# Palletizing robot arm with crate gripper

## Who needs it
Breweries and bottlers that stack full crates on pallets. Lifting them by hand is slow and hard on backs. They want one floor-standing robot arm that moves a whole layer at a time.

## Load
- Payload 500 kg including the gripper, at 3,159 mm from the turning axis.
- One layer of eight open crates, 1,200 × 800 mm in all. Each crate is 400 × 300 mm and at most 30 kg.
- Crates have hand openings in both short walls. The walls are 12 mm thick, and the bottle necks beside them leave gaps of 42 mm.
- The layer stays level, and stays held if power or air fails.

## Motion
- Hand openings lie 0.4 to 1.8 m above the floor, with the pallet centre 2.1 m from the turning axis.
- The arm turns ±180° and the tool ±360°.
- Main axes 85°/s, tool 195°/s.
- Repeatability ±1 mm.

## Site
- Wet indoor hall, IP54, inside the plant's fence.
- Floor space for the fixed part: 1,250 × 1,250 mm.
- Complete machine under 4,000 kg, for existing floors.

## Must fit
- Customers' other tools: register 100 mm, at least 10 mm deep; twelve M12 on a 200 mm circle; 10 mm dowel hole 80 mm from the centre.
- Our existing control cabinet: 400 V drives, two size 16 B connectors.
- Plant air at 6 bar, R3/8.

## Volume and supply
- 300 a year.
- We machine, weld, paint and assemble. Foundries, forges, gear cutters, sheet-metal shops, moulders, spring makers and electronics firms supply us, and drives and bearings come from the trade.

---

## What the brief asks of the joints

The payload alone tips the turning joint with 500 × 9.81 × 3.16 = 15,500 N m. The arm's own weight brings this to about 22,000 N m, and a lift at 0.5 g to about 33,000 N m. The load must stay level, so the tool needs no tilting drives.

## Reaching the pallet

**1. Four driven axes, with rods that keep the wrist level.** A six-axis arm would add two drives at the far end for tilts that nobody asks for. A gantry would have to span conveyor and pallet. Links of 1,250 and 1,400 mm, with offsets of 270 and 250 mm, reach 3,159 mm when the angle between them is 169.5°. The controller stops there, short of the linkage's dead centre.

**2. A pedestal of 1,600 mm.** The gripper's toes hang about 750 mm below the tool face. On the floor, the tool face rises to 2,204 mm at most and the toes to about 1,450 mm, which misses the top layer. On the pedestal, the lowest layer needs the lower arm about 75° forward, and the highest about 20°. The column is a hollow box of 10 mm plate, 800 mm square. Filled with concrete it would gain about 2,200 kg and break the mass limit. Its foot is 1,100 mm square. In the 0.5 g lift, anchor rows 1,000 mm apart see about 33,000 / 1.0 / 2 = 16.5 kN an anchor. An emergency stop pulls harder; anchors and floor have still to be worked out for it.

## Keeping weight off the drives

**3. The elbow drive sits at the shoulder.** It turns a crank, and a rod passes the motion to the upper arm. At the elbow, its 119 kg would add 119 × 9.81 × 1.25 = 1,460 N m to the shoulder.

**4. A spring balancer helps the shoulder.** With the lower arm level:
- Payload and about 300 kg of arm beyond the elbow, plus the lower arm, need (800 × 1.25 + 200 × 0.6) × 9.81 = 11,000 N m. The reducer is rated at 7,000 N m.
- Two nested springs pull with 35 kN on a lever of 0.188 m, or 6,600 N m.
- About 4,400 N m remain. Near 60° of lean, where the springs pull less, it is about 5,000. I allow 5,300 until the parts are weighed.

**5. A counterweight on the crank helps the elbow.** Payload and wrist need 580 × 9.81 × 1.4 = 8,000 N m, again above 7,000. About 430 kg some 0.74 m behind the shoulder gives back 3,100 N m. That leaves 4,900; the other 220 kg beyond the elbow, even if all hung halfway along the upper arm, would add 1,500 and stay under 7,000. Our foundry pours walls to 60 mm only, so the weight is an iron cup of 52 mm walls, filled with two steel plates of 120 mm.

**6. Drives.** Required speed and available torque are:

| Axis | Motor speed | Continuous torque |
|---|---|---|
| Swivel | 85/6 × 211.7 = 2,999 rpm | 3,900 N m |
| Shoulder, elbow | 85/6 × 210 = 2,975 rpm | 7,000 N m each |
| Tool | 195/6 × 91.9 = 2,986 rpm | 890 N m |

The motors allow 3,000 rpm. At the pallet, load and arm have about 500 × 2.1² + 1,300 = 3,500 kg m². The swivel's 3,900 N m brings them to full speed in 1.3 s. For the tool, 500 kg spread over 1.3 × 0.9 m is 104 kg m², and 890 N m needs 0.4 s.

## The linkage under an emergency stop

**7. Drive rod.** At full reach its lever shrinks to 0.123 m. It pulls about 66 kN at rest and 21,000 / 0.123 = 171 kN at the drive's peak. With the arms folded to 20° the lever is 0.119 m, and the peak 176 kN; I design for 180 kN. The rod bows back to keep its body clear of the lower arm, and pays for that in bending. A section of 150 × 58 mm, set 187 mm off the line of pull, sees 21 + 155 = 176 MPa. The edge of the cored hole near its upper end may see 260 MPa, an estimate still to be tested. Pearlitic ductile iron, EN-GJS-600-3, yields at 360 MPa.

**8. Pivots.** Two 33210 taper bearings share the rod's load at each end: 160 / 90 gives a static safety of 1.8. The wrist and balancer forks flex, so they have spherical roller bearings, which follow the cheeks. The elbow and levelling rods have preloaded taper pairs, for repeatability.

**9. Levelling rods.** The tool's 250 mm offset gives 1,226 N m. At the rear rod's shortest lever, 0.117 m, that is 10.5 kN, or 12 MPa in a 60 × 5 mm tube.

**10. Upper arm and wrist housing are cast aluminium**, since each kilogram there loads both main drives. The other cast links are ductile iron. The crank's corner at the hub may see about 400 MPa in an emergency stop, and the lower arm and the stops leave it no room to grow. The drive rod's iron would yield there at 360 MPa, so the crank is austempered ductile iron, EN-GJS-900-8, which yields above 500 MPa.

## Turning without tearing cables

**11. Hollow swivel and tool reducers.** The harness climbs through the swivel's centre. Over 640 mm on the axis, 180° of turn twists it by 280° a metre. The tool lead takes 360° over 800 mm.

**12. A swinging stop dog.** A fixed stop would take its own width out of the ±180°. The dog swings 40° aside and stops the head about 3° past either limit.

## Holding eight open crates

**13. Hooks through the hand openings, from inside.** Suction has no closed top to hold, and outside clamps rely on friction. Sixteen hooks on four bars give each crate two. Shanks of 32 mm pass between necks 42 mm apart. Open, the toes stand 4 mm short of the wall; a 30 mm stroke takes them through it. With 2,800 N of crates each hook carries 175 N, and its 15 × 6 mm toe, if loaded at the tip, sees about 175 × 24 / 90 = 47 MPa. Raised tips, a valve that stays as switched and a check valve are meant to hold the layer when supplies fail.

**14. A sprung centring frame** with flared stainless skirts closes round the layer with 3 mm on each side.

## Making 300 a year

- **Cast links, head, base:** sand castings with 1.5° draft and, on most machined faces, 4 mm of stock. Weldments would need many fixtures and stress relief for the same hollow shapes. The foundry has the crank austempered before we machine it, as the treatment makes the iron grow.
- **Pins and spacers:** turned, with bearing seats and seal tracks ground.
- **Gears:** hobbed and case hardened.
- **Pedestal, gripper frame and levelling rods:** cut plate, hollow section and turned parts, welded; the holes for robot, tool, guides and rod pins are finished after welding.
- **Covers, skirts, hook bars:** laser cut, and bent where needed.
- **Springs:** the balancer's are hot coiled and shot peened.
- **Bought:** motors with brakes and absolute encoders, cycloidal reducers, bearings, seals, air cylinders, valves, connectors and sensors.

## Assembly and service

1. Anchor the pedestal. Build base, swivel reducer and head as one unit and bolt it on.
2. Fit the idler, stool and swivel motor.
3. Lower the joined lower arm and crank between the head's cheeks; add reducers and motors.
4. Close the spring pack in a press. Its rod's eye keeps it shut, so the lid's screws go in unloaded; at work they carry the spring force. Jack the rod out to meet the pin, and hang the balancer.
5. Fit upper arm, elbow bearings, triangular link, drive rod and counterweight.
6. Fit the bench-built wrist, then the levelling rods and gripper.
7. Draw in the harness from the base; close covers and panel.

Most pivots take grease at their caps and release it at plugs beside the seals. Encoder cells are changed through a side cover. Setting pins restore the zeros.

## Check against the brief

- **500 kg at 3,159 mm:** geometry and drive torques met; strength to be tested. The swivel reducer is specified for 40,000 N m of tilt, which its supplier must confirm. The 400 MPa in the crank's corner is an estimate, to be strain-gauged.
- **Crates:** met on weight; 240 kg against 280 kg left beside the gripper, itself estimated at 220 kg.
- **Heights at 2.1 m:** met at both ends.
- **Turning ranges:** met; the life of the twisted cables is to be tested. **Speeds:** met, but with 1 rpm to spare on the swivel motor, and continuous torque holds only to half speed; the motors' heat over a full working cycle must be calculated before release.
- **Level layer:** met by the rods' parallelograms; sag under load is to be tested.
- **Repeatability, IP54, holding without power or air:** to be tested.
- **Floor space:** met, 1,100 mm square against 1,250; the sockets on the robot's base stand 2 mm further out, without their cable hoods, for which 1,250 − 550 − 552 = 148 mm remain. **Mass:** met, 3,310 kg estimated against 4,000.
- **Tool face and air connection:** met; register 100 mm with 22 − 6 − 5 = 11 mm free below the sleeve's screw heads against 10, twelve M12 on 200 mm, dowel hole 10 mm at 80 mm, air union Rc3/8. **Cabinet:** open; its two connectors fit, but four wires must be added inside it, and leave to change it is still to be asked. The gripper's 24 V and data enter the base by a third, round socket, for which the cabinet has no partner. Their four lines therefore leave the cabinet on free pins of its 40-pin signal connector, where the arm uses only 11, and the signal cable, to be supplied with the arm but not in the model yet, branches to both sockets.

Remaining weaknesses: the dog and the buffers end a slow overrun only, not the 5.5 kJ of a payload at full speed; that is for the controller and brakes. As a controller can fail, a separate safety-rated monitor of position and speed must cut the main drives early enough for the brakes to stop the arm before it reaches them. This need is missed: where the monitor reads position, the braking distances and the heat in the brakes have to be worked out, and may slow moves near the limits. The outer spring reaches 820 MPa at full stroke, which daily work at 75° avoids. Up to 77° it still swings by 310 MPa, to 730, and the spring maker must confirm its life there.

The model that follows still lacks the overrun monitor. I won't release it until it has one.

design.py (build123d, millimetres) builds the pieces and their assembly, and ends with product, the parts list, where each made piece names the folder of its shop programs. Its other words: bodies: what moves as one, the first standing still; joins: how the copies of a body hold; joints: a tree, each at 0 in the pose drawn; stops: copies that meet at the end of a range; loops: pins that close a linkage; couples: gears, screws, belts and cables; followers: pushed along until they touch; springs: their two ends; order: each copy with the way it comes from, and how far; show: about six seconds of the product at work; stands: false if it is held, hung or bolted down; mounted: what a wall, door or bench holds; pushed: stays until it is moved on; carries: the load of its use; yearly: how many are made in a year; spec: the ratings, loads, sizes and flows of such a product; drives: what moves each axis; tools: tool points with their payload; unit: two parts of one bought reducer or screw; harnesses: wires and cables with their ends, holds and runs, cut to length. Part 1 of 6:

FILE: design.py
"""Four-axis palletizing robot, 500 kg at 3,159 mm, on a pedestal, with a gripper for a layer of eight bottle crates.

Each link is drawn about its own pivot, with the lower arm upright and the upper arm level: x forward, y to the robot's left, z up.
"""
import math
from collections import defaultdict, namedtuple
from contextlib import contextmanager
from functools import cache

from build123d import *


# ---------------------------------------------------------------- Sizes

CENTRE = [(0, 0)]


def polar(radius, angle, about=(0, 0)):
    return about[0] + radius * math.cos(math.radians(angle)), about[1] + radius * math.sin(math.radians(angle))


def ring(diameter, count, start=0.0, about=(0, 0)):
    return [polar(diameter / 2, start + 360 * k / count, about) for k in range(count)]


def grid(us, vs):
    return [(u, v) for u in us for v in vs]


def square(across, high=None, about=(0, 0)):
    return grid((about[0] - across / 2, about[0] + across / 2), (about[1] - (high or across) / 2, about[1] + (high or across) / 2))


def grown(corners, margin, radius=0):
    """An outline that runs anticlockwise, with its sides moved outward and its corners rounded."""
    ways = [math.atan2(b[1] - a[1], b[0] - a[0]) for a, b in zip(corners, corners[1:] + corners[:1])]
    halves = [(ahead - ways[k - 1]) % math.tau / 2 for k, ahead in enumerate(ways)]
    return [(*polar(margin / math.cos(half), math.degrees(ahead - half) - 90, corner), radius) for corner, ahead, half in zip(corners, ways, halves)]


def clusters(diameter, angles):
    """Screws in three groups, between the three crankshafts of a reducer."""
    return [polar(diameter / 2, third + angle) for third in (0, 120, 240) for angle in angles]


# Pose and ranges: swivel from the base's front, lower arm forward of upright, upper arm below level
SWIVEL, LEAN, DROP = -90, 36, 44
SWIVEL_RANGE, LEAN_RANGE, DROP_RANGE, FLANGE_RANGE = (-180, 180), (-45, 90), (-15.5, 120), (-360, 360)
OVERRUN = 2  # degrees from the controller's limit to a buffer

# Linkage, as (x, z) from the pivot before
SHOULDER = (270, 880)
LOWER_ARM, UPPER_ARM = 1250, 1400
TOOL_X, TOOL_Z = 250, -300
CRANK_PIN, DRIVE_ROD_Y = (-458, 40), -95
REAR_PIN, REAR_ROD_Y = (-310, 145), 400
FRONT_PIN, FRONT_ROD_Y = (440, 345), 172
TRUNNION, BALANCER_Y = (-330, 880), 155
BALANCER_LEVER, BALANCER_NEUTRAL = 190, 10  # the balancer is shortest at this lean
BALANCER_PIN = polar(BALANCER_LEVER, 180 + BALANCER_NEUTRAL)

# Shop sizes
STOCK, DRAFT = 4, 1.5
EDGE_BREAK = 0.4  # on cut edges that a hand meets
SLIP, TIGHT, LOOSE = 0.05, 0.06, 0.2  # off a pilot or a running shaft; on a pressed pin or bush; for a spacer or a cap
SNUG, NIP, EASE = 0.02, 0.03, 0.015  # bearing seats: on a shaft, m5; off a bore, N7; off a shaft that slides in, g5
PITCH = {3: 0.5, 4: 0.7, 5: 0.8, 6: 1, 8: 1.25, 10: 1.5, 12: 1.75, 16: 2, 20: 2.5, 24: 3}
CLEAR = {3: 3.4, 4: 4.5, 5: 5.5, 6: 6.6, 8: 9, 10: 11, 12: 13.5, 16: 17.5, 20: 22}
CAP_HEAD = {3: (5.5, 2.5), 4: (7, 3), 5: (8.5, 4), 6: (10, 5), 8: (13, 6), 10: (16, 8), 12: (18, 10), 16: (24, 14), 20: (30, 17)}  # ISO 4762: head, key
BUTTON_HEAD = {4: (7.6, 2.5), 6: (10.5, 4)}  # ISO 7380: head, key
NUT = {10: (16, 8.4), 20: (30, 18)}  # ISO 4032: across flats, height

# Bearings and seals of the pivots
Taper = namedtuple("Taper", "bore outer width cone cup roller angle lean apex")
Spherical = namedtuple("Spherical", "bore outer width")
FORK_BEARING = Spherical(40, 80, 23)  # ISO 15, 22208: it follows cheeks that flex, and doesn't push them apart
DRIVE_BEARING = Taper(50, 90, 32, 32, 24.5, 10, 15.4, 13.4, -128)  # ISO 355, 33210
ROD_BEARING = Taper(40, 68, 19, 19, 14.5, 6.6, 13.9, 12.4, -114)  # ISO 355, 32008
ELBOW_BEARING = Taper(70, 125, 26.25, 24, 21, 12.9, 16, 14.1, -180)  # ISO 355, 30214
SHIM, GAP = 0.25, 4

# Fork pivots, outward from the face of the middle link
Fork = namedtuple("Fork", "size bearing collar shim face boss cap circle")
LIGHT_FORK = Fork("22208", FORK_BEARING, 60, 63, 46, 124, 120, 100)  # wrist and trunnions
DRIVE_FORK = Fork("33210", DRIVE_BEARING, 65, 70, 52, 132, 128, 108)  # at full reach and load the drive rod pulls 66 kN, in an emergency stop 180 kN
FORK_SPACER, CAP_THICK = 16, 10
DRIVE_EYE, DRIVE_WEB, DRIVE_BOW = 24, 22, 29  # half the width of the drive rod's eyes, of its necks in the forks, and of its bow
DRIVE_RAMPS = (130, 220, 1030, 1120)  # along the rod, where it thickens and thins again

# Overhung pivots of the levelling rods, outward from the face of the rod's eye
ROD_EYE, ROD_EYE_BORE = 17, 35
ROD_BOSS, ROD_FACE, ROD_RIB, ROD_CORE = 106, 80, (33, 55), 60  # the bearings stand back to back, against the rib
ROD_CONES = (ROD_RIB[0] - ROD_BEARING.width, ROD_RIB[1] + ROD_BEARING.width)
ROD_CAP, ROD_CAP_THICK, ROD_CAP_CIRCLE = 104, 8, 88

# Elbow, as y from the middle
ELBOW_HUB, ELBOW_FACE, ELBOW_BOSS, ELBOW_SPACER, ELBOW_CAP_CIRCLE = 102, 170, 170, 28, 148
LINK_INNER, LINK_FACE, LINK_RIB, LINK_CORE = 192, 300, (232, 258), 114  # the link's bearings stand back to back, against the rib
ELBOW_CUP = ELBOW_HUB + ELBOW_SPACER + ELBOW_BEARING.width
ELBOW_SPIGOT = ELBOW_FACE - ELBOW_CUP - SHIM
LINK_CONES = (LINK_RIB[0] - ELBOW_BEARING.width, LINK_RIB[1] + ELBOW_BEARING.width)
CONE_SETBACK = ELBOW_BEARING.width - ELBOW_BEARING.cone
ELBOW_SHAFT = (-156, LINK_CONES[1] - SHIM)
ELBOW_PLATE_SCREWS = ring(40, 3)

# Pedestal
PEDESTAL, COLUMN, COLUMN_WALL = 1600, 800, 10
FOOT_PLATE, FOOT_THICK = 1100, 30
TOP_PLATE, TOP_THICK = 850, 29.6  # plate of 30, ground flat
WALL_HEIGHT = PEDESTAL - FOOT_THICK - TOP_THICK
ANCHORS = grid((-500, 500), (-170, 170)) + grid((-170, 170), (-500, 500))
GUSSET, GUSSET_THICK, GUSSET_AT = (135, 260), 12, (-330, 330)
SIGN, SIGN_Z, COVER_THICK = (600, 150), 1410, 3
SIGN_SCREWS = square(570, 120)

# Base
BASE_BOLTS = square(640, 540) + square(540, 640)
BASE_FOOT, BASE_TOP, BASE_SEAT, BASE_CEILING = 40, 187, 182, 153
BASE_JACKS, BASE_DOWELS = square(190, 530), [(-220, 300), (220, 300)]
SHIPPING_SCREWS = square(560, 440) + square(470, 520)  # M16, for the shipping brackets by which the whole arm is lifted
GUARD, GUARD_THICK, GUARD_Z, GUARD_GAP = 580, 2, (44, 250), 27  # the gap, in degrees each side, clears the connector box
GUARD_ANGLES, GUARD_SCREW_Z = (-135, -45, 45, 135), 110
PANEL_X, PANEL_Z, PANEL_SIZE, PANEL_THICK = -520, 167, (260, 320), 4
BOX_WALL_X, BOX_SIDE_Y, PANEL_OPENING = -404, 120, (210, 280)
HATCH_AT, HATCH_OPENING, HATCH_COVER, HATCH_SCREWS = (-452, 235), (70, 104), (96, 150), (76, 132)  # for changing the cells
GASKET_WIDE, GASKET_THICK, REBATE = 6, 6, 4.1
PANEL_SCREWS = grid((-118, 118), (-135, -45, 45, 135))
POWER_SOCKET, SIGNAL_SOCKET, USER_SOCKET = (72, -55), (0, -55), (74, 50)
SOCKET_SCREWS, USER_SCREWS = square(32, 103), square(35)  # heavy-duty bulkhead housing size 16 B; round shell size 24
PANEL_SPARES = grid((SIGNAL_SOCKET[0] - 45, POWER_SOCKET[0] - 25), (-134, -122))  # screws for the user's cable saddles
AIR_PORTS = [(-40, 42), (-8, 42), (24, 42), (-28, 76), (4, 76)]
BLANKS, BLANK, BLANK_SCREWS = [(62, 114, 90), (-72, -60, 0), (-80, 50, 0)], (36, 72), [(0, -28), (0, 28)]  # fieldbus tube and two spare ways
BOARD_Z, BOARD_SIZE, BOARD_THICK, BOARD_POST = 245, (120, 80), 1.6, 10
BOARD_SCREWS = square(110, 70)
CELLS, ENCODER_HEADER = [(20, 26), (20, 5)], (38, -30.5)  # pin 1 of each
LETTERS = {"swivel": "S", "shoulder": "L", "elbow": "U", "wrist": "T"}
CONTROLLER_PINS = dict(enumerate(["+5V", "GND", *[f"{letter}_{line}" for letter in LETTERS.values() for line in ("A", "B")], "SCREEN"], 1))
ENCODER_PINS = {axis: {3 * k + pin: name for pin, name in ((1, f"{letter}_5V"), (13, "GND"), (2, f"{letter}_A"), (14, f"{letter}_B"), (3, "BAT"), (15, "SCREEN"))}
                for k, (axis, letter) in enumerate(LETTERS.items())}
EARTH_POINT = (-85, 215)
BULKHEAD_X, ENTRY_AT, TRUNK = (-352, -336), (0, 88), 32  # shuts the connector box behind
ENTRY_WINDOW, ENTRY, ENTRY_THICK, ENTRY_SCREWS = (120, 76), (164, 100), 20, (144, 76)  # the window passes a motor plug of 46 beside all other branches

# Swivel drive, inside
SWIVEL_CARRIER, SWIVEL_CASE, SWIVEL_RIM = 300, 370, 425
SWIVEL_RIM_Z, SWIVEL_GEAR_Z, SWIVEL_GEAR_WIDE = (202, 235), 314, 25
SWIVEL_CARRIER_SCREWS, SWIVEL_CASE_SCREWS, SWIVEL_GEAR_SCREWS = clusters(250, (-28, 0, 28)), ring(396, 24, 7.5), ring(140, 6)
SWIVEL_MODULE, SWIVEL_TEETH, IDLER_TEETH, SWIVEL_PINION_TEETH, BACKLASH = 2.5, 104, 73, 17, 0.15
SWIVEL_REDUCTION = 34.6
SWIVEL_MOTOR_OFF, SWIVEL_MOTOR_ANGLE, SWIVEL_MOTOR_Z = 315, -100, 545
IDLER_OFF, IDLER_TO_MOTOR = SWIVEL_MODULE * (SWIVEL_TEETH + IDLER_TEETH) / 2, SWIVEL_MODULE * (IDLER_TEETH + SWIVEL_PINION_TEETH) / 2
IDLER_ANGLE = SWIVEL_MOTOR_ANGLE - math.degrees(math.acos((SWIVEL_MOTOR_OFF**2 + IDLER_OFF**2 - IDLER_TO_MOTOR**2) / (2 * SWIVEL_MOTOR_OFF * IDLER_OFF)))
SWIVEL_MOTOR_AT, IDLER_AT = polar(SWIVEL_MOTOR_OFF, SWIVEL_MOTOR_ANGLE), polar(IDLER_OFF, IDLER_ANGLE)
STOOL_ANGLE = math.degrees(math.atan2(SWIVEL_MOTOR_AT[1] - IDLER_AT[1], SWIVEL_MOTOR_AT[0] - IDLER_AT[0]))
STOOL_Z, STOOL_FLANGE, STOOL_SPIGOT, IDLER_BEARING = 364, 16, 198, (30, 62, 23.8)
STOOL_SCREWS = [polar(110, STOOL_ANGLE + a, IDLER_AT) for a in (-130, -80, 65, 100, 180)]
STOOL_DOWEL = [polar(110, STOOL_ANGLE - 105, IDLER_AT)]
SLEEVE_SCREWS, SLEEVE_FLANGE, SWIVEL_HOLLOW, SWIVEL_GROOVE_Z = ring(136, 4, 45), 10, 112, 192
SLEEVE_PILOT, SLEEVE_BORE, SLEEVE_TOP = 116, 90, 370  # the base's bore is wider than the O-ring, which first touches the lead-in of the carrier
LINER_BORE, LINER_PROUD = 80, 10
SWIVEL_INPUT_Z, SWIVEL_PILOT, SWIVEL_WEB_Z, SWIVEL_SEAL_Z = 290, 120, 328, 344
SWIVEL_OUTLET = ("-X", (0, SWIVEL_RIM_Z[0] + 9), -SWIVEL_RIM / 2)  # old grease leaves here, in the splash guard's gap

# Shoulder and elbow drives, as z from the reducer's output face
SHOULDER_OUTPUT, CRANK_OUTPUT = 210, -181
ARM_CARRIER, ARM_CASE, ARM_RIM, ARM_PILOT = 290, 330, 380, 285
ARM_RIM_Z, PLATE_RIM, PLATE_DOME, PLATE_FACE = (105, 130), 144, 158, 195
ARM_CASE_CIRCLE, ARM_CARRIER_GRIP, ARM_FACE_RING = 355, 114, 270
ARM_CASE_SCREWS, ARM_CARRIER_SCREWS = ring(ARM_CASE_CIRCLE, 24, 7.5), clusters(244, (-26, -13, 0, 13, 26))
PLATE_PORTS = [(0, 112), (0, -112)]  # grease goes in at the lower one; the upper vents the first fill
SHOULDER_OUTLET, ELBOW_OUTLET = ("-Y", (0, -80), 180), ("+Y", (0, 0), -142)  # old grease leaves through the hubs, beyond the gearing
ARM_REDUCTION = 210

# Servo motors: square flange, spigot, bolt circle, keyed shaft
Motor = namedtuple("Motor", "square spigot circle screw flange stator brake length shaft shaft_length key socket plug")
ARM_MOTOR = Motor(180, 114.3, 200, 12, 20, 185, 270, 305, 35, 79, (10, 8, 32), 205, 40)
SWIVEL_MOTOR = Motor(180, 114.3, 200, 12, 20, 135, 215, 255, 35, 79, (10, 8, 32), 125, 40)
WRIST_MOTOR = Motor(130, 110, 145, 8, 12, 85, 150, 190, 24, 55, (8, 7, 25), 88, 23)
HUB_MOUTH, KEY_START, KEY_PROUD, HUB_WEB = 10, 14, 3, 52  # from the motor's face; above the shaft; under the axial screw

# Turning head
HEAD_PLATE = (288, 320)
HEAD_DOME, HEAD_PORTS = 362, [polar(110, 75), polar(110, 165)]
RIGHT_CHEEK, LEFT_CHEEK, CHEEK_RING = (-315, -242), (228, 362), 420
DRUM_SEAM = [(62, 280), (130, 240), (130, 280)]  # keeps the wall's thickness where the two drums meet under the left cheek
POST_RIB, POST_RIB_Y = [(-280, 305), (-150, 305), (-150, 400, 60), (-280, 740, 5)], (-6, -32)  # takes the balancer's pull from the right post to the gear case
DOG_HOLES = [polar(232, a, SHOULDER) for a in range(-15, 136, 15) if a != 90]
REAR_RIM_HOLES, FRONT_RIM_HOLES = [polar(338, a) for a in range(-170, -120, 9)], [polar(338, a) for a in (-40, -25, 25, 40, 55)]
BRACKET_Y, BRACKET_FOOT = BALANCER_Y + 155 + LIGHT_FORK.face, 24
BRACKET_SCREWS, BRACKET_DOWELS = square(124, 110, (-40, 785)), [(-102, 785), (22, 785)]
BRACKET_TAPS = [(-92, 905), (12, 905)]
BRACKET_PIN = (SHOULDER[0] + REAR_PIN[0], SHOULDER[1] + REAR_PIN[1])
EYE_BOLTS = [((-458, -40), 658), ((-190, 334), 874)]  # they steady the slings, and don't carry the arm
MAST_X, MAST_SCREWS, MAST_Y, MAST_THICK, MAST_RADIUS = (55, 125), [(70, 64), (110, 64)], 16, 8, 12
MAST_CLIPS = {"mast": (TRUNK, (25, 780), 0), "mast branch": (TRUNK, (131, 700), 180), "mast top": (16, (271, 665), 0)}  # bundle, screw, turn
CLIP_REACH, CLIP_SCREW = {4: 11, 8: 13, 15: 17, 16: 17, TRUNK: 25}, {4: 4, 8: 4, 15: 4, 16: 6, TRUNK: 6}
CLIP_TAB, CLIP_WALL, STANDOFF = 2.2, 2.8, 30

# Stops. The swivel's dog swings aside at the post on the connector box, until a wing lies on the head: 3 degrees past 180, either way
# Dog and buffers end a slow overrun; from full speed the controller's limits and the brakes stop the arm
DOG_AT, DOG_BOSS_Z, DOG_THICK, DOG_SWING = (335, 0), (278, 334), 20, 40
DOG_NOSE, DOG_WING, DOG_HUB = (80, 16), (50, 81.2, 12), 30  # length and radius; length, angle and radius; radius
DOG_PIN, DOG_BORE = 30, 34
STOP_POST, STOP_POST_TOP = (-500, -20, -397, 20), 360
REAR_EAR, REAR_EAR_Y = (-45, 211, -5, 252), (-268, -203)  # behind the flange, as the lower arm sees it when its buffer lands
CRANK_PAD = ("+Z", (97, -180), 710)
PAD_HEIGHT = 20
# With the upper arm right down, a buffer on the crank lands on a horn of the right cheek; both as the crank sees them
DROP_PAD, DROP_LUG_WIDE = ("+Z", (-291, -259), 60), 46
DROP_LUG = [(-281, 32, 5), (-245, 24, 20), (-180, -30, 5), (-180, 42, 5), (-234, DROP_PAD[2], 10), (-281, DROP_PAD[2], 5)]
HORN, HORN_Y = [(-22, 0, 5), (66, 0, 5), (110, 80, 5), (-22, 30, 10)], (-273, -245)  # from the top of the buffer

# Zero holes: at an axis' zero a setting pin enters both links, or for the flange a gauge with two pins
ZERO_PIN, SWIVEL_ZERO, SHOULDER_ZERO, ELBOW_ZERO = 10, polar(338, -147.5), (26, 246), (12, 115)
GAUGE_PIN, FLANGE_ZERO_Z, WRIST_ZERO_Z = 6, -284, -150

# Links as rows: along the link, its two edges in the side view, its two sides in y, the radius of its corners
LOWER_ROWS = [(-50, -35, 120, -144, 205, 16), (25, -35, 135, -144, 205, 16), (175, -35, 137, -146, 203, 16), (300, -35, 137, -148, 160, 16), (375, -37, 137, -148, 146, 16),
              (450, -22, 137, -143, 139, 16), (525, -37, 137, -135, 135, 16), (725, -37, 137, -135, 135, 16), (800, -22, 137, -135, 135, 16), (875, -37, 137, -135, 135, 16),
              (1025, -37, 137, -150, 150, 16), (1125, -37, 117, -160, 160, 16), (1250, -74, 78, -164, 164, 16)]
LOWER_ROOM = [(-75, -15, 98, -104, 182, 12), (25, -15, 113, -104, 182, 12), (175, -15, 117, -120, 178, 12), (300, -15, 117, -128, 139, 12), (450, -4, 117, -123, 119, 12),
              (625, -17, 117, -116, 116, 12), (800, -4, 117, -114, 114, 12), (950, -17, 117, -116, 116, 12), (1050, -17, 110, -114, 114, 12), (1150, -17, 88, -100, 100, 12)]
LOWER_CLIPS, LOWER_CLIP_Y, LOWER_CLIP_SEAT = [(65, 360), (65, 640), (14, 980)], -70, -130
LOWER_TAPS, LOWER_FRONT_TAPS = grid((60,), (540, 700, 860)), [(0, 585), (0, 665)]
LOWER_COVER, LOWER_COVER_SCREWS, LOWER_COVER_X, LOWER_COVER_Z = (130, 165), (106, 141), -44, 625
# Buffers on the lower arm: forward and back on the head; with the arms folded on the crank, and stretched on the elbow housing
STOP_PADS = [("+X", (-190, 240), 85), ("-X", (-216, 232), 15), ("-X", (-172, 290), -15), ("-X", (-36, 930), -37)]
HOUSING_ROWS = [(-460, -12, 94, -160, -30, 14), (-380, 2, 126, -160, -28, 14), (-270, 14, 170, -148, 58, 16), (-170, 27, 197, -115, 94, 16), (-100, 10, 200, -96, 95, 16),
                (0, -40, 200, -95, 95, 16), (130, 0, 200, -93, 93, 16), (260, 0, 198, -88, 88, 16)]
HOUSING_ROOM = [(-370, 82, 114, -142, -46, 10), (-330, 50, 130, -138, -20, 10), (-285, 32, 148, -132, 26, 10), (-170, 43, 181, -98, 78, 10), (-100, 28, 185, -81, 80, 10), (0, 5, 185, -80, 80, 10), (130, 16, 185, -78, 78, 10),
                (200, 22, 180, -75, 75, 10), (250, 38, 153, -72, 72, 10), (290, 39, 151, -72, 72, 10)]
HOUSING_COVER, HOUSING_COVER_SCREWS, HOUSING_COVER_AT, HOUSING_COVER_Y = (150, 125), (120, 95), (165, 98), -96
HOUSING_TAPS = [(-140, 120), (30, 140)]
ARM_JOINT, ARM_FLANGE, ARM_FLANGE_SIZE, ARM_JOINT_ROWS = 270, 25, (-91, -14, 91, 206), (2, 190)
ARM_JOINT_SCREWS, ARM_JOINT_DOWELS = grid((-72, -46, -20, 20, 46, 72), ARM_JOINT_ROWS), grid([0], ARM_JOINT_ROWS)
DIAMOND_LAND, DIAMOND_PLAY = 2.5, 0.04  # the upper dowel is a diamond pin, which takes up 0.08 either way between the two holes
DIAMOND_SHANK, DIAMOND_PRESS = 12, 0.04  # u6; wider than the head, so that the arm's flange keeps it in
UPPER_ROWS = [(280, 25, 167, -88, 88, 16), (470, 25, 166, -86, 86, 16), (600, 18, 150, -84, 84, 16), (720, 2, 137, -81, 81, 16), (800, -27, 128, -79, 79, 16),
              (1000, -28, 105, -74, 74, 16), (1120, -38, 92, -73, 73, 16), (1300, -57, 72, -108, 108, 16), (1400, -60, 60, -112, 112, 16)]
UPPER_WALL, NOSE, NOSE_SLOT = 14, 116, 66
NOSE_ROOM = [(1300, -31, 44, -60, 60, 20), (1350, -31, 44, -60, 60, 20)]  # the core narrows into the slot, and leaves the prongs solid
UPPER_CLIPS, UPPER_CLIP_Y, UPPER_CLIP_SEAT = [(400, 110), (1060, 47)], 52, 71
UPPER_TAPS = [(520, 92), (1150, 25)]
UPPER_PADS, UNDER_PADS = [(570, 160), (1070, 104)], [(405, 18), (935, -35)]
LINK_ROWS = [(-310, 102, 190, 318, 362, 10), (-250, 85, 203, 316, 360, 10), (-190, 45, 220, 264, 322, 10), (-125, -10, 238, 213, 261, 10), (0, -72, 272, 212, 258, 10),
             (100, -15, 299, 212, 258, 10), (300, 198, 353, 212, 258, 10), (440, 302, 390, 212, 258, 10)]
LINK_TAPS, LINK_PAD = [(-40, 190), (180, 215)], (230, 232)
DRIVE_ROD_OUTLINE = [(-45, -36, 0), (53, 20, 0), (0, 160, 200), (-112, 310, 150), (-112, 850, 100), (-48, 925, 70), (-50, 1020, 80), (0, 1090, 150), (53, 1230, 0),
                     (-46, 1284, 0), (-262, 985, 260), (-262, 255, 260)]
DRIVE_ROD_TAPS, DRIVE_ROD_MARK = [(-198, 625), (-178, 260), (-170, 1000)], (-238, 665)  # the taps lie near the neutral line

# Crank and counterweight
CRANK_INNER, JOURNAL_Y, JOURNAL_BEARING = -153, -148, (100, 150, 50)
CRANK_TAPS = [(0, 187), (0, -187), (-500, -150)]
WEIGHT_SEAT, WEIGHT_LUG = -300, 45
WEIGHT_SCREWS = grid((-564,), (-185, -120, -55, 10))
WEIGHT_SPHERE, WEIGHT_SWING, WEIGHT_Y = 968, 714, (-600, -145)
# Such weights are cast solid; this foundry pours walls to 60 only, so the casting is a cup, filled with steel plate on a sunk lid
WEIGHT_WALL, WEIGHT_LID_Y, WEIGHT_LID_THICK, WEIGHT_PLATE = 52, -173, 15, 120
LARGE_PLATE = [(-666, -188), (-666, 350), (-786, 350), (-832, 220), (-856, 60), (-851, -122)]
SMALL_PLATE = [(-674, -177), (-674, 342), (-732, 342), (-778, 225), (-778, -140)]
WEIGHT_MOUTH, WEIGHT_LID, WEIGHT_REBATE = 4, 31, 34  # beyond the large plate
WEIGHT_LID_SCREWS = [corner[:2] for corner in grown(LARGE_PLATE, 18)] + grid([LARGE_PLATE[0][0] + 18], (-15, 175))
WEIGHT_TAPS = grid((-596,), (-205, -152, -88, -22))

# Balancer, as x from the trunnions
BARREL, BARREL_BORE, BARREL_X, BARREL_FLOOR = 300, 252, (-225, 290), -209
TRUNNION_FACE, TRUNNION_SEAT, TRUNNION_PILOT, TRUNNION_GRIP = 155, 36, 7, 18  # the grip runs from the face to the head of the pin's screw
LID_THICK, LID_SCREWS, LID_NOSE, BUSH_LENGTH = 22, ring(276, 12, 15), 337, 40
GUIDE_TUBE_FLANGE, GUIDE_BOSS, GUIDE_END, JACK_THREAD = 14, 4, 65, 40
GUIDE_LOBES, GUIDE_FLATS, GUIDE_SCREWS = 130, 40, ring(100, 3)
GUIDE_REAR = BARREL_X[0] - GUIDE_TUBE_FLANGE - GUIDE_BOSS
PISTON_REAR, ROD_HEAD, ROD_TIP = -204, -188, LID_NOSE + 1  # at the shortest; with its pin drawn the eye lands on the lid, and the piston stays off the floor
BALANCER_SHUT = SHOULDER[0] - BALANCER_LEVER - TRUNNION[0]
BALANCER_LUGS, BALANCER_EYE, EYE_RADIUS, LUG_RADIUS = ((99, 123), (187, 215)), 60, 38, 44
EYE_BEARING, EYE_SEAL = (40, 52, 36), 7  # needle roller bearing RNA 69/32
PIN_SET_SCREW, PIN_DIMPLE, EYE_SET_SCREW = sum(BALANCER_LUGS[0]) / 2, 3, (ROD_TIP - BALANCER_SHUT + 16, 0)
BARREL_VENTS, FLOOR_VENTS = [(-150, 0), (240, 0)], ring(180, 4)
Spring = namedtuple("Spring", "wire outer coils free")
# Together 18 kN at the shortest and 35 kN with the arm level. Up to 77 degrees of lean their shear swings by 310 and 300 MPa, to 730; it is 820 at most
OUTER_SPRING, INNER_SPRING = Spring(26, 240, 8, 680), Spring(19, 174, 11.5, 680)  # wound with opposite hands
SPRING_SEATS = {"Inner spring": (-182, LID_NOSE - BUSH_LENGTH), "Outer spring": (-194, BARREL_X[1])}  # on the piston and in the lid

# Levelling rods
ROD_TUBE, ROD_WALL, EYE_LENGTH, ROD_PLUG = 60, 5, 95, 20
COUPLING, COUPLING_THICK, COUPLING_SCREWS = 138, 26, ring(108, 6, 30)

# Wrist
WRIST_DECK, WRIST_SEAT, WRIST_MOTOR_AT, WRIST_MOTOR_Z = -130, -200, (TOOL_X, -105), -45
WRIST_CARRIER, WRIST_CASE, WRIST_RIM, WRIST_RIM_THICK = 190, 210, 260, 50
WRIST_CASE_SCREWS = [polar(118, -56.25 + 22.5 * k) for k in range(14)]
WRIST_MODULE, WRIST_TEETH, WRIST_PINION_TEETH, WRIST_REDUCTION = 2, 75, 30, 36.75
WRIST_GEAR_Z, WRIST_GEAR_WIDE, WRIST_GEAR_SCREWS = -168, 18, ring(96, 6)
FLANGE, FLANGE_THICK, REGISTER, REGISTER_DEEP = 250, 32, 100, 22
TOOL_SCREWS, TOOL_DOWEL, FLANGE_SCREWS = ring(200, 12), [polar(80, 60)], clusters(152, (-30, -10, 10, 30))
WRIST_SLEEVE_SCREWS, WRIST_SLEEVE_FLANGE, WRIST_HOLLOW, WRIST_GROOVE_Z = ring(86, 6), 6, 73, -263
WRIST_OUTPUT_Z, WRIST_INPUT_Z, WRIST_PILOT, WRIST_WEB_Z, WRIST_SEAL_Z, HEAD_SINK = -271, -176, 80, -158, -146, 11
WRIST_OUTLET = ("+X", (0, WRIST_SEAT - WRIST_RIM_THICK + 9), WRIST_RIM / 2)  # old grease leaves here
WRIST_DRAINS, WRIST_CLIP = grid((88,), (-90, -60, 60, 90)), (72, 0)
JUNCTION_BOX, JUNCTION_AT, JUNCTION_SCREWS = (135, 250, 76), (285, 45), [(0, -40), (0, 80)]
JUNCTION_IN, JUNCTION_OUT = [(-108, 42), (-108, 62)], [(46, 70), (26, 70)]  # cable and air
# The tool lead is clamped on the flange's axis above the wrist and low in the gripper; a whole turn twists the 800 between by 450 degrees a metre
LEAD_TOP, LEAD_FOOT, LEAD_CLIP_Y, LEAD_POST = (TOOL_X + CLIP_REACH[8], 182), (CLIP_REACH[8], -335), 4 + CLIP_WALL, 16
WRIST_PLATE, WRIST_PORTS = (121, 139), [(TOOL_X - 62, 0), (TOOL_X + 62, 0)]
WRIST_PAD = (140, 10)  # for the user's cable saddle
WRIST_COVER, WRIST_COVER_SCREWS, WRIST_COVER_AT, WRIST_COVER_X = 70, (48, 48), (92, 170), 458

# Grease goes in at each pivot's cap, crosses the rollers, and leaves just inside the seal by a plugged way in the boss
Way = namedtuple("Way", "at y radius angle bearing")
LIGHT_WAY, DRIVE_WAY, ROD_WAY, ELBOW_WAY, ELBOW_INLET = FORK_SPACER - 1, DRIVE_EYE + 19, ROD_EYE + 16, 127, 160
GREASE_WAYS = {
    "Turning head": [Way(TRUNNION, BALANCER_Y + side * (TRUNNION_FACE + LIGHT_WAY), radius, 90, FORK_BEARING) for side, radius in ((-1, 68.5), (1, 71.5))],
    "Rod bracket": [Way(BRACKET_PIN, REAR_ROD_Y + ROD_WAY, 54.5, 90, ROD_BEARING)],
    "Lower arm": [Way((0, LOWER_ARM), side * ELBOW_WAY, 86, 160, ELBOW_BEARING) for side in (-1, 1)] + [Way((0, LOWER_ARM), ELBOW_INLET, 85.5, 90, ELBOW_BEARING)],  # the last is the left inlet
    "Crank": [Way(CRANK_PIN, DRIVE_ROD_Y + side * DRIVE_WAY, 65.5, 100, DRIVE_BEARING) for side in (-1, 1)],
    "Elbow housing": [Way(CRANK_PIN, DRIVE_ROD_Y + side * DRIVE_WAY, radius, 135, DRIVE_BEARING) for side, radius in ((-1, 64.5), (1, 66.5))],
    "Triangular link": [Way((0, 0), LINK_INNER + 16, 87.5, 270, ELBOW_BEARING), Way(FRONT_PIN, FRONT_ROD_Y + ROD_WAY, 54.5, 30, ROD_BEARING), Way(REAR_PIN, REAR_ROD_Y - ROD_WAY, 54.5, 150, ROD_BEARING)],
    "Wrist housing": [Way((0, 0), side * (NOSE + LIGHT_WAY), 65.5, 170, FORK_BEARING) for side in (-1, 1)] + [Way(FRONT_PIN, FRONT_ROD_Y - ROD_WAY, 54.5, 30, ROD_BEARING)],
}

# Gripper, as z from the tool face
ADAPTER, ADAPTER_THICK, ADAPTER_BORE = 280, 25, 70
NECK_PLATE, NECK_THICK, POST, POSTS = (450, 400), 15, 60, square(370, 310)
BEAM, BEAM_WALL, CROSS_TOP, CROSS_LENGTH, LONG_LENGTH, CROSS_X, LONG_Y, END_X = 80, 4, -200, 860, 1400, 185, 260, 635
RAIL, RAIL_LENGTH, RAIL_X, RAIL_Z, HANGER, HANGER_THICK = 25, 810, 565, -420, 60, 20
HOOK_THICK, HOOK_BAR, HOOKS, HOOK_DROP = 6, (1200, 90), (-450, -150, 150, 450), 316
HOOK_ROOT, HOOK_WIDE, HOOK_SHANK, HOOK_TIP = 70, 32, 110, 15  # the shank passes between two bottle necks, which leave 42
HOOK_RADIUS, HOOK_ANGLE, HOOK_TOE = 10, 105, 10  # bent cold, across the plate's rolling direction
HOOK_Y, CRATE, HOOK_STROKE = 354, 400, 30  # open, the toe is 4 short of a crate wall of 12; the shank meets that wall 2 before the stroke ends, and springs
TIES, CYLINDER_LENGTH, CYLINDER_SIDE, CYLINDER_SCREWS, CYLINDER_PORTS = (300, -380), 53 + HOOK_STROKE, 65.5, square(46.5), (8.2, 36.8 + HOOK_STROKE)  # ISO 21287, 50 bore
SWITCH_FLOOR, SWITCH_Z, SWITCH_SCREW = CYLINDER_SIDE / 2 - 4.5, (40, 68), 62
SWITCHES = {"open": -HOOK_STROKE, "gripped": 0}  # along the slot; each is set to answer within 3 of its end of the stroke
CYLINDER_PLATE, BUSH_SCREWS, BUSH_FLANGE, BUSH_SINK = 12, ring(51, 4, 45), 8, 5.1
FRAME, FRAME_TUBE, FRAME_TOP = (1330, 930), (60, 80), -660  # the skirts close round a layer of 1,200 x 800 with 3 each side
GUIDE_Y, GUIDE_SLEEVE, GUIDE_Z, GUIDE_TRAVEL, GUIDE_FLANGE = 370, 48, (-470, -185), 80, 3.5
GUIDE_SPRING = Spring(3, 38, 13, 250)
GUIDE_SEAT, GUIDE_PLAY = FRAME_TOP - 0.5, 0.4  # the rods stand on spot faces, and run loose enough for a welded frame
GUIDE_GAP = GUIDE_Z[0] - GUIDE_FLANGE - GUIDE_SEAT
SKIRT_THICK, SKIRT_LEG, SKIRT_FLARE, SKIRT_ANGLE, SKIRT_RADIUS = 2, 76, 65, 30, 3
SKIRT_SCREW = 65  # up from the bend, where the heads stay above the crates
SKIRT_NOTCH = 44  # in the flare, for each toe
LONG_SKIRT, SHORT_SKIRT = (1200, (-560, -280, 0, 280, 560)), (800, (-300, 0, 300))
TRAY, TRAY_X, TRAY_THICK, TRAY_CLIPS = (350, 560), -413, 6, {"valves": (-324, 20), "pressure": (-294, 20)}
# Clips on the rear cross beam: face, y, bundle, turn
BEAM_CLIPS = {"neck": ("+Z", 15, 8, 90), "crate sensor": ("+Z", 350, 4, -90), "hoses": ("-Z", -104, 15, -90), "right switch": ("-Z", 30, 8, 0), "left switch, rear": ("-Z", 205, 8, -90)}
VALVE_AT, VALVE_SCREWS, SENSOR_BOX_AT, SENSOR_BOX_SCREWS = (-520, -110), square(50, 130), (-500, 170), square(130, 180)
VALVE_PORTS, VALVE_SOCKETS, LUG = [(y, 22) for y in (-42, -21, 0, 21, 42)], {"valves": (58, 36, 54), "pressure": (58, -36, 54)}, 5
BOX_PORTS = {"link": (-30, 30), **dict(zip(("valves", "pressure", "right open", "right gripped", "left open", "left gripped", "spare", "crate"), grid((-60, 0, 30, 60), (20, 46))))}
VALVE_MOUTH, BOX_MOUTH, SENSOR_SOCKET = 50, 85, (0, -10, 22)
CRATE_SENSOR_X, CRATE_SENSOR_SCREWS = -530, [(-12, 0), (12, 0)]


# ---------------------------------------------------------------- Shapes
# A place is (u, v) across an axis and a level along it: (y, z) across X, (x, z) across Y, (x, y) across Z.

AXES = {"X": ((0, 1, 0), (0, 0, 1), (1, 0, 0)), "Y": ((1, 0, 0), (0, 0, 1), (0, 1, 0)), "Z": ((1, 0, 0), (0, 1, 0), (0, 0, 1))}
LOW = (Align.CENTER, Align.CENTER, Align.MIN)
SLOPE = math.tan(math.radians(DRAFT))


def point(axis, at, level):
    u, v, w = map(Vector, AXES[axis[-1]])
    return u * at[0] + v * at[1] + w * level


def way(side):
    return Vector(AXES[side[-1]][2]) * (-1 if side[0] == "-" else 1)


def on(side, at, level):
    """The place on a face that looks toward side, with z out of the face."""
    return Location(Plane(point(side, at, level), AXES[side[-1]][0], way(side)))


def upright(side, at, level):
    """The same on an upright face, with y up."""
    return on(side, at, level) * Rot(0, 0, 180 * (side in ("-X", "+Y")))


def outline(axis, corners, level=0):
    """A closed outline through corners (u, v) or (u, v, radius)."""
    points, turns, edges = [point(axis, corner, level) for corner in corners], [], []
    for k, corner in enumerate(corners):
        here, radius = points[k], corner[2] if len(corner) > 2 else 0
        back, ahead = (points[k - 1] - here).normalized(), (points[(k + 1) % len(points)] - here).normalized()
        half = math.radians(back.get_angle(ahead)) / 2
        leg = radius / math.tan(half)
        turns.append((here + back * leg, here + (back + ahead).normalized() * (radius / math.sin(half) - radius), here + ahead * leg) if radius else (here,))
    for turn, following in zip(turns, turns[1:] + turns[:1]):
        if len(turn) == 3:
            edges.append(Edge.make_three_point_arc(*turn))
        if (turn[-1] - following[0]).length > 1e-6:
            edges.append(Edge.make_line(turn[-1], following[0]))
    return Wire(edges)


def oblong(u0, v0, u1, v1, radius=0):
    return [(u0, v0, radius), (u1, v0, radius), (u1, v1, radius), (u0, v1, radius)]


def around(at, wide, high, radius=0):
    return oblong(at[0] - wide / 2, at[1] - high / 2, at[0] + wide / 2, at[1] + high / 2, radius)


def prism(axis, corners, low, high):
    return Solid.extrude(Face(outline(axis, corners, low)), way(axis) * (high - low))


def slab(axis, corners, root, tip, edge=5, draft=DRAFT):
    """A cast wall or pad: drafted from its root to its tip, with the edges of both rounded."""
    corners = [corner if len(corner) > 2 or not edge else (*corner, edge + 5) for corner in corners]
    body, pull = prism(axis, corners, root, tip), way(axis) * math.copysign(1, tip - root)
    if draft:
        body = body.draft([f for f in body.faces() if abs(f.normal_at().dot(pull)) < 0.5], Plane(point(axis, (0, 0), root), z_dir=pull), draft)
    ends = [e for f in body.faces() if abs(f.normal_at().dot(pull)) > 0.5 for e in f.edges()]
    return body.fillet(edge, ends) if edge else body


def spun(profile, place=Location()):
    """A body of revolution about z, through corners (radius, z) or (radius, z, rounding)."""
    return Solid.revolve(Face(outline("Y", profile)), 360, Axis.Z).moved(place)


def boss(axis, at, diameter, root, tip, edge=4):
    """A round cast boss, drafted from its root to its tip."""
    length = abs(tip - root)
    return spun([(0, 0), (diameter / 2, 0, edge), (diameter / 2 - SLOPE * length, length, edge), (0, length)], on("+-"[tip < root] + axis, at, root))


def barrel(axis, at, diameter, low, high, parting, edge=4):
    """A round cast boss that lies across the parting, drafted both ways."""
    radius = diameter / 2
    return spun([(0, low), (radius - SLOPE * (parting - low), low, edge), (radius, parting), (radius - SLOPE * (high - parting), high, edge), (0, high)], on("+" + axis, at, 0))


def rod(axis, at, diameter, low, high):
    return Solid.make_cylinder(diameter / 2, high - low, Plane(on("+" + axis, at, low)))


def even(rows, step):
    """Rows at even steps, on curves through the given ones that never overshoot them."""
    rates = [[(b - a) / (ahead[0] - row[0]) for a, b in zip(row, ahead)] for row, ahead in zip(rows, rows[1:])]
    slopes = [rates[0], *([2 * p * q / (p + q) if p * q > 0 else 0 for p, q in zip(a, b)] for a, b in zip(rates, rates[1:])), rates[-1]]
    count = round((rows[-1][0] - rows[0][0]) / step)
    for i in range(count + 1):
        along = rows[0][0] + (rows[-1][0] - rows[0][0]) * i / count
        k = max(j for j in range(len(rates)) if rows[j][0] <= along)
        span = rows[k + 1][0] - rows[k][0]
        t = (along - rows[k][0]) / span
        yield [(1 + 2 * t) * (1 - t) ** 2 * a + t * (1 - t) ** 2 * span * p + t * t * (3 - 2 * t) * b + t * t * (t - 1) * span * q
               for a, b, p, q in zip(rows[k], rows[k + 1], slopes[k], slopes[k + 1])]


def hull(axis, rows, parting=0, step=25):
    """A link's flowing body along X or Z: a loft through rounded sections, drafted both ways from y = parting."""
    sections = []
    for along, a0, a1, y0, y1, radius in even(rows, step):
        middle = (y0 + y1) / 2 if parting is None else parting
        left, right = SLOPE * (y1 - middle), SLOPE * (middle - y0)
        corners = [(a0, middle, 0), (a0 + right, y0, radius), (a1 - right, y0, radius), (a1, middle, 0), (a1 - left, y1, radius), (a0 + left, y1, radius)]
        sections.append(outline(axis, corners if axis == "Z" else [(y, a, r) for a, y, r in corners], along))
    return Solid.make_loft(sections)


GATHERED = []


def cut(*tools):
    if GATHERED:
        GATHERED[-1] += tools
    else:
        add(list(tools), mode=Mode.SUBTRACT)


@contextmanager
def machined(casting):
    """Adds a casting, and takes the cuts that follow off it together."""
    add(casting)
    GATHERED.append([])
    yield
    cut(*GATHERED.pop())


# ---------------------------------------------------------------- Machined features
# Each works on the piece being built, and is noted in FEATURES, from which that piece's programs are written.

FEATURES = []


def feature(kind, **sizes):
    FEATURES.append({"kind": kind, **sizes})


def sink(side, places, level, profile):
    tool = spun(profile)
    cut(*[tool.moved(on(side, at, level)) for at in places])


def faced(side, places, level, diameter, hole=0, spigot=0, height=STOCK + 1):
    """A round face or spot face at that level, round a cored hole, or round a spigot that is left standing."""
    sink(side, places, level, oblong(spigot / 2, 0, diameter / 2, height))
    feature("face", side=side, places=places, level=level, d=diameter, hole=hole, spigot=spigot, height=height)


def milled(side, window, level, height=STOCK + 1):
    """A flat face at that level, within the window (u0, v0, u1, v1)."""
    cut(Solid.extrude(Face(outline(side, oblong(*window, 10), level)), way(side) * height))
    feature("flat", side=side, window=window, level=level, height=height)


def ledge(level, start, end, half):
    """A flat that looks toward +x, from z = start to end, cut with the side of a 20 mm cutter."""
    cut(prism("Y", oblong(level, min(start, end) - 10, level + 20, max(start, end) + 10, 10), -half, half))
    for up in ("+Y", "-Y"):
        feature("flank", side=up, ends=[point("X", (0, z), level) for z in (start, end)], outward=way("+X"), level=half, stock=0, title="Seat for washers, to its middle")


def flatted(diameter, distance, angles, low, high):
    """Flats round a turned flange, at that distance from its axis, cut from below with the side of a cutter in two passes."""
    half = math.sqrt(diameter**2 / 4 - distance**2) + 5
    for angle in angles:
        cut(prism("Z", oblong(distance, -half, diameter, half), low, high).rotate(Axis.Z, angle))
        for out in ((distance + diameter / 2) / 2, distance):
            feature("flank", side="-Z", ends=[Vector(out, y, high).rotate(Axis.Z, angle) for y in (-half, half)], outward=Vector(polar(1, angle)), level=high - low, stock=0, title="Flat on the flange")


def bored(side, places, level, diameter, depth, cored=0, lead=1, through=False):
    """A seat of IT7 with a lead-in, or without one a plain recess."""
    radius = diameter / 2
    sink(side, places, level, [(0, 0), (0, -depth), (radius, -depth), *([(radius, -lead)] if lead else []), (radius + lead, 0)])
    feature("bore", side=side, places=places, level=level, d=diameter, depth=depth, cored=cored, lead=lead, through=through)


def holes(places, diameter, depth, through=True, ream=False, thread=0, thread_depth=0, pitch=0):
    radius, tip = diameter / 2, 0 if through else 0.3 * diameter
    mouth = [(radius, -thread_depth), (thread / 2, -thread_depth), (thread / 2, 1)] if thread else [(radius, 1)]
    tool = spun(oblong(0, -depth, thread / 2, 1) if thread and through else [(0, 1), (0, -depth - tip), (radius, -depth), *mouth])
    cut(*[tool.moved(place) for place in places])
    feature("hole", places=places, d=diameter, depth=depth, through=through, ream=ream, thread=thread, thread_depth=thread_depth, pitch=pitch)


def threads(places, size, depth, through=False, pitch=0):
    lead = pitch or PITCH[size]
    holes(places, round(size - lead + 0.01, 1), depth + (0 if through else 3 * lead), through, thread=size, thread_depth=depth, pitch=lead)


def drilled(side, places, level, diameter, depth, through=True):
    holes([on(side, at, level) for at in places], diameter, depth, through)


def reamed(side, places, level, diameter, depth, through=False):
    holes([on(side, at, level) for at in places], diameter, depth, through, ream=True)


def tapped(side, places, level, size, depth, through=False, pitch=0):
    threads([on(side, at, level) for at in places], size, depth, through, pitch)


def grease_port(side, places, level, depth):
    tapped(side, places, level, 10, depth, through=True, pitch=1)  # for a DIN 906 plug M10 x 1


def way_mouth(passage):
    return Pos(point("Y", passage.at, passage.y)) * Rot(0, -passage.angle, 0) * on("+X", (0, 0), passage.radius)


def grease_ways(casting):
    for passage in GREASE_WAYS[casting]:
        threads([way_mouth(passage)], 10, 10, pitch=1)  # for a DIN 906 plug M10 x 1
        holes([way_mouth(passage)], 4, passage.radius - passage.bearing.outer / 2 + 0.5)


def stepped(start, steps, lead, outward):
    """The corners (radius, z) of steps (diameter, end), with each edge that stands out chamfered."""
    corners = []
    for k, (diameter, end) in enumerate(steps):
        radius = diameter / 2
        for z, other, inward in ((start, k - 1, 1), (end, k + 1, -1)):
            proud = outward * (diameter - steps[other][0]) / 2 if 0 <= other < len(steps) else math.inf
            edge = [(radius - outward * lead, z), (radius, z + inward * lead)] if (outward > 0 or diameter > 20) and proud > lead else [(radius, z)]
            corners += edge[::inward]
        start = end
    return corners


def turned(start, outside, inside=None, lead=0.5, nose=0):
    """A turned body along z from start: outside and inside are steps (diameter, end); diameter 0 is solid; nose rounds the first edge."""
    inside = inside or [(0, outside[-1][1])]
    skin = stepped(start, outside, lead, 1)
    if nose:
        skin[:2] = [(outside[0][0] / 2, start, nose)]
    revolve(Face(outline("Y", skin + stepped(start, inside, lead, -1)[::-1])), Axis.Z)
    feature("turned", start=start, outside=outside, inside=inside, lead=lead, nose=nose)


def spigot_groove(diameter, level):
    """For an O-ring of 3, which it squeezes by a sixth."""
    return spun(oblong(diameter / 2 - 2.5, level - 2, diameter / 2, level + 2))


def grooved(diameter, level):
    cut(spigot_groove(diameter, level))
    feature("groove", d=diameter - 5, low=level - 2, high=level + 2)


def circles(places, diameter):
    cut(*[Face(Wire.make_circle(diameter / 2, Plane((*at, 0)))) for at in places])


def blank(flat, thick):
    """Sheet or plate, cut to a sketch."""
    extrude(flat.sketch, thick, dir=(0, 0, 1))
    feature("sheet", face=flat.sketch.face(), thick=thick)


def dressed(sheet, free=lambda edge: True):
    """Breaks the free edges round both faces of a flat sheet."""
    rims = [(face, face.outer_wire().edges().filter_by(free)) for face in sheet.faces().sort_by(SortBy.AREA)[-2:]]
    chamfer([edge for _, edges in rims for edge in edges], EDGE_BREAK)
    feature("edges", rims=rims)

def flanged(spans, thick, radius, angle, length, bolts=(), diameter=0, broken=False):
    """Flanges from x0 to x1 on the edge y = 0 of a blank, bent toward +z; bolts are holes (x, distance from the bend)."""
    line = Axis((0, 0, thick + radius), (-1, 0, 0))
    for x0, x1 in spans:
        revolve(Face(outline("Y", oblong(x0, 0, x1, thick))), line, angle)
        with BuildPart(mode=Mode.PRIVATE) as leg:
            add(prism("Z", oblong(x0, -length, x1, 0), 0, thick).rotate(line, angle))
            if broken:
                dressed(leg, lambda edge: edge.center().Y < -radius - thick)
        add(leg.part)
    for x, out in bolts:
        cut(rod("Z", (x, -out), diameter, 0, thick).rotate(line, angle))
    feature("flange", spans=spans, radius=radius, angle=angle, length=length, bolts=bolts, d=diameter)


def box_tube(wide, high, length, mitre=0):
    """Hollow section EN 10219 along x, about its middle; mitred ends make the side toward +y the longer one."""
    half, slant = length / 2, wide * math.tan(math.radians(mitre))
    with BuildSketch(Plane.YZ, mode=Mode.PRIVATE) as section:
        RectangleRounded(wide, high, 2 * BEAM_WALL)
        RectangleRounded(wide - 2 * BEAM_WALL, high - 2 * BEAM_WALL, BEAM_WALL, mode=Mode.SUBTRACT)
    extrude(section.sketch, half + slant, both=True)
    if mitre:
        add(prism("Z", [(-half + slant, -wide), (half - slant, -wide), (half + slant, wide), (-half - slant, wide)], -high, high), mode=Mode.INTERSECT)
    feature("sawn", axis="X", section={"type": "box", "w": wide, "h": high, "wall": BEAM_WALL, "r": 2 * BEAM_WALL}, low=-half, high=half, mitre=mitre)


def toothed(module, teeth, low, high):
    """Involute teeth of 20 degrees, the first on +x."""
    pitch = module * teeth / 2
    base, root, tip = pitch * math.cos(math.radians(20)), pitch - 1.25 * module, pitch + 1.25 * module

    def involute(radius):
        roll = math.acos(min(base / radius, 1))
        return math.degrees(math.tan(roll) - roll)

    start = max(base, root)
    radii = [start + (tip - start) * k / 4 for k in range(5)]
    flank = [(r, 90 / teeth + math.degrees(BACKLASH / 2 / pitch) - involute(pitch) + involute(r)) for r in radii]
    sides = [[Vector(*polar(r, hand * a), low) for r, a in flank] for hand in (-1, 1)]
    feet = [Vector(*polar(root, hand * flank[0][1]), low) for hand in (-1, 1)]
    edges = [*map(Edge.make_spline, sides), Edge.make_line(sides[0][-1], sides[1][-1]), Edge.make_line(*feet)]
    edges += [Edge.make_line(foot, side[0]) for foot, side in zip(feet, sides) if base > root]
    space = Solid.extrude(Face(Wire(edges)), (0, 0, high - low))
    cut(*[space.rotate(Axis.Z, (k + 0.5) * 360 / teeth) for k in range(teeth)])
    feature("teeth", module=module, teeth=teeth, backlash=BACKLASH, low=low, high=high)


def keyway(motor):
    """DIN 6885 keyway in a hub on that motor's shaft."""
    wide, _, long = motor.key
    floor, end = motor.shaft / 2 + KEY_PROUD + 0.3, -KEY_START - long - 3
    cut(prism("Z", oblong(0, -wide / 2, floor, wide / 2), end, -HUB_MOUTH))
    feature("keyway", wide=wide, floor=floor, low=end, high=-HUB_MOUTH)


def fork_seat(fork, side, at, middle, margin=24):
    """Bearing bore, cap face and cap screws of one cheek; middle is the face of the link between the cheeks."""
    level, outer = middle + fork.face * way(side).Y, fork.bearing.outer
    faced(side, [at], level, fork.boss + margin, hole=outer - 2 * STOCK)
    bored(side, [at], level, outer, fork.face - GAP + 1, cored=outer - 2 * STOCK, through=True)
    tapped(side, ring(fork.circle, 4, 45, at), level, 8, 18)


def rod_boss(side, at, rod_y):
    out = way(side).Y
    add(boss("Y", at, ROD_BOSS + 4, rod_y + out * (ROD_EYE + GAP), rod_y + out * (ROD_EYE + ROD_FACE + STOCK)))
    cut(rod("Y", at, ROD_CORE, rod_y - 110, rod_y + 110))


def rod_seat(side, at, rod_y):
    """Both bearing bores, cap face and cap screws beside a levelling rod's eye."""
    out = way(side).Y
    level = rod_y + out * (ROD_EYE + ROD_FACE)
    faced(side, [at], level, ROD_BOSS + 4, hole=ROD_CORE)
    bored(side, [at], level, ROD_BEARING.outer - NIP, ROD_FACE - ROD_RIB[1], cored=ROD_CORE)
    bored("+-"[out > 0] + "Y", [at], rod_y + out * (ROD_EYE + GAP), ROD_BEARING.outer - NIP, ROD_RIB[0] - GAP, cored=ROD_CORE)
    tapped(side, ring(ROD_CAP_CIRCLE, 4, 45, at), level, 6, 14)


# ---------------------------------------------------------------- Castings
# cast_<piece> is the piece as it leaves the sand, with its stock; make_<piece> machines it.
# Where a cut runs out into the cast skin, the edge is broken by hand before painting, and drawn square

BASE_PADS = [[(x * 180, y * 270, 12), (x * 225, y * 345, 12), (x * 345, y * 345, 30), (x * 345, y * 235, 12), (x * 270, y * 180, 12)] for x, y in square(2)]


def rebate(place, opening):
    """Takes a foam gasket, which the cover squeezes until it sits on the metal round it."""
    cut(prism("Z", around((0, 0), *(size + 2 * GASKET_WIDE + 2 for size in opening), 13), -REBATE, 1).moved(place))


@cache
def cast_base():
    half = [(-352, -358, 25), (-190, -358, 30), (-135, -302, 30), (0, -338, 300), (135, -302, 30), (205, -358, 30), (356, -358, 40), (356, -225, 30), (320, -185, 30), (320, -90, 30), (360, -50, 15)]
    with BuildPart() as base:
        add(slab("Z", half + [(x, -y, r) for x, y, r in half[::-1]], 6, BASE_FOOT + 2))
        add([slab("Z", pad, 10, -STOCK, 0) for pad in BASE_PADS])
        add(spun([(0, 30), (262, 30), (262, 41), (247, 43, 10), (243, BASE_TOP, 6), (0, BASE_TOP)]))
        for angle in GUARD_ANGLES:  # buttresses, which carry the splash guard
            add(slab("Y", [(235, 30), (GUARD / 2 - GUARD_THICK, 30), (GUARD / 2 - GUARD_THICK, 135, 12), (235, 180)], -13, 13, 4, 0).rotate(Axis.Z, angle) & rod("Z", (0, 0), GUARD - 2 * GUARD_THICK - 0.02, 0, 200))
        add(slab("Y", [(-515, 8), (-200, 8), (-200, 157), (-390, 157, 12), (-390, 329, 12), (-515, 329)], -BOX_SIDE_Y, BOX_SIDE_Y, 8, 0))  # connector box
        add(slab("X", around((0, PANEL_Z), PANEL_SIZE[0] + 2, PANEL_SIZE[1] + 2, 10), PANEL_X + 18, PANEL_X, 2))
        cut(spun([(0, -10), (222, -10), (217, BASE_CEILING - 2, 14), (0, BASE_CEILING - 2)]))
        cut(slab("Y", [(-540, 26), (-150, 26), (-150, 143), (BOX_WALL_X, 143, 20), (BOX_WALL_X, 304, 8), (-540, 304)], -104, 104, 8, 0))
        add(prism("X", oblong(-110, 18, 110, 150), *BULKHEAD_X) - prism("X", around(ENTRY_AT, *ENTRY_WINDOW, 15), *BULKHEAD_X))
        add(slab("Z", oblong(*STOP_POST, 19), 320, STOP_POST_TOP, 3, 0))
        cut(prism("Y", around(HATCH_AT, *HATCH_OPENING, 6), BOX_SIDE_Y - 20, BOX_SIDE_Y + 1))
        rebate(on("+Y", HATCH_AT, BOX_SIDE_Y), HATCH_OPENING)
        rebate(on("-X", (0, PANEL_Z), PANEL_X), PANEL_OPENING)
        for angle in (-120, -60, 0, 60, 120):  # ribs under the deck
            add(slab("Y", [(228, 50), (228, 160), (150, 160)], -9, 9, 3, 0).rotate(Axis.Z, angle))
        cut(rod("Z", (0, 0), SLEEVE_PILOT - 2 * STOCK, 100, 200))
    return base.part


def make_base():
    with BuildPart() as base, machined(cast_base()):
        for x, y in square(2):
            milled("-Z", (x * 262 - 90, y * 262 - 90, x * 262 + 90, y * 262 + 90), 0)
        faced("-Z", CENTRE, BASE_CEILING, 164, hole=SLEEVE_PILOT - 2 * STOCK)
        faced("-Z", SWIVEL_CARRIER_SCREWS, BASE_CEILING, 36)
        bored("+Z", CENTRE, BASE_TOP, SWIVEL_CARRIER, BASE_TOP - BASE_SEAT, cored=SLEEVE_PILOT - 2 * STOCK)
        bored("+Z", CENTRE, BASE_SEAT, SLEEVE_PILOT, BASE_SEAT - BASE_CEILING + 1, cored=SLEEVE_PILOT - 2 * STOCK, lead=0, through=True)
        bored("-Z", CENTRE, BASE_CEILING, SLEEVE_PILOT + 1, 5, cored=SLEEVE_PILOT - 2 * STOCK, lead=1.5)  # leads the sleeve in from below
        faced("+Z", BASE_BOLTS, BASE_FOOT, 42)
        tapped("+Z", BASE_JACKS, BASE_FOOT + 2, 10, 36, through=True)
        tapped("-X", [EARTH_POINT], BOX_WALL_X, 6, 14, through=True)
        drilled("+Z", BASE_BOLTS, BASE_FOOT, 22, BASE_FOOT)
        reamed("+Z", BASE_DOWELS, BASE_FOOT + 2, 20, BASE_FOOT + 2, through=True)
        reamed("+Z", [(320, -320)], BASE_FOOT + 2, 12, BASE_FOOT + 2, through=True)
        drilled("+Z", SWIVEL_CARRIER_SCREWS, BASE_SEAT, CLEAR[20], BASE_SEAT - BASE_CEILING)
        tapped("-Z", SLEEVE_SCREWS, BASE_CEILING, 8, 18)
        tapped("-X", [(y, PANEL_Z + z) for y, z in PANEL_SCREWS], PANEL_X, 6, 10)
        tapped("+Y", square(*HATCH_SCREWS, HATCH_AT), BOX_SIDE_Y, 6, 10)
        tapped("-X", [(y, BOARD_Z + z) for y, z in BOARD_SCREWS], BOX_WALL_X, 3, 7)
        tapped("-X", square(*ENTRY_SCREWS, ENTRY_AT), BULKHEAD_X[0], 6, BULKHEAD_X[1] - BULKHEAD_X[0], through=True)
        tapped("+Z", SHIPPING_SCREWS, BASE_FOOT + 2, 16, BASE_FOOT + 2, through=True)
        reamed("+Z", [SWIVEL_ZERO], BASE_FOOT + 2, ZERO_PIN, 15)
        threads([Rot(0, 0, angle) * on("+X", (0, GUARD_SCREW_Z), GUARD / 2 - GUARD_THICK) for angle in GUARD_ANGLES], 6, 12)
    return base.part


def bow(radius, front, low, high, y0, y1):
    """The head's front: a drum that leans forward above its waist, cut off by a sloping face."""
    rings = [Wire.make_circle(radius, Plane((x, 0, z), (-1, 0, 0), (0, 0, 1))) for x, z in ((0, 300), (0, 455), (315, 720))]
    return Solid.make_loft(rings, ruled=True) & prism("Y", [(76, low), (front, low), (front, 455), (front + (high - 455) * 3 / 7, high), (76, high)], y0, y1)


def tub(inset, low, high, right):
    """The head's rear: a drum that flares out under the balancer."""
    rows = [(low, -302, 302, 296), (455, -302, 302, 296), (640, -495, 345, 130), (high, -495, 345, 130)]
    return Solid.make_loft([outline("Z", [(90 + inset, right), (90 + inset, y - inset), (x + inset, y - inset, r - inset), (x + inset, right)], z) for z, x, y, r in rows], ruled=True)
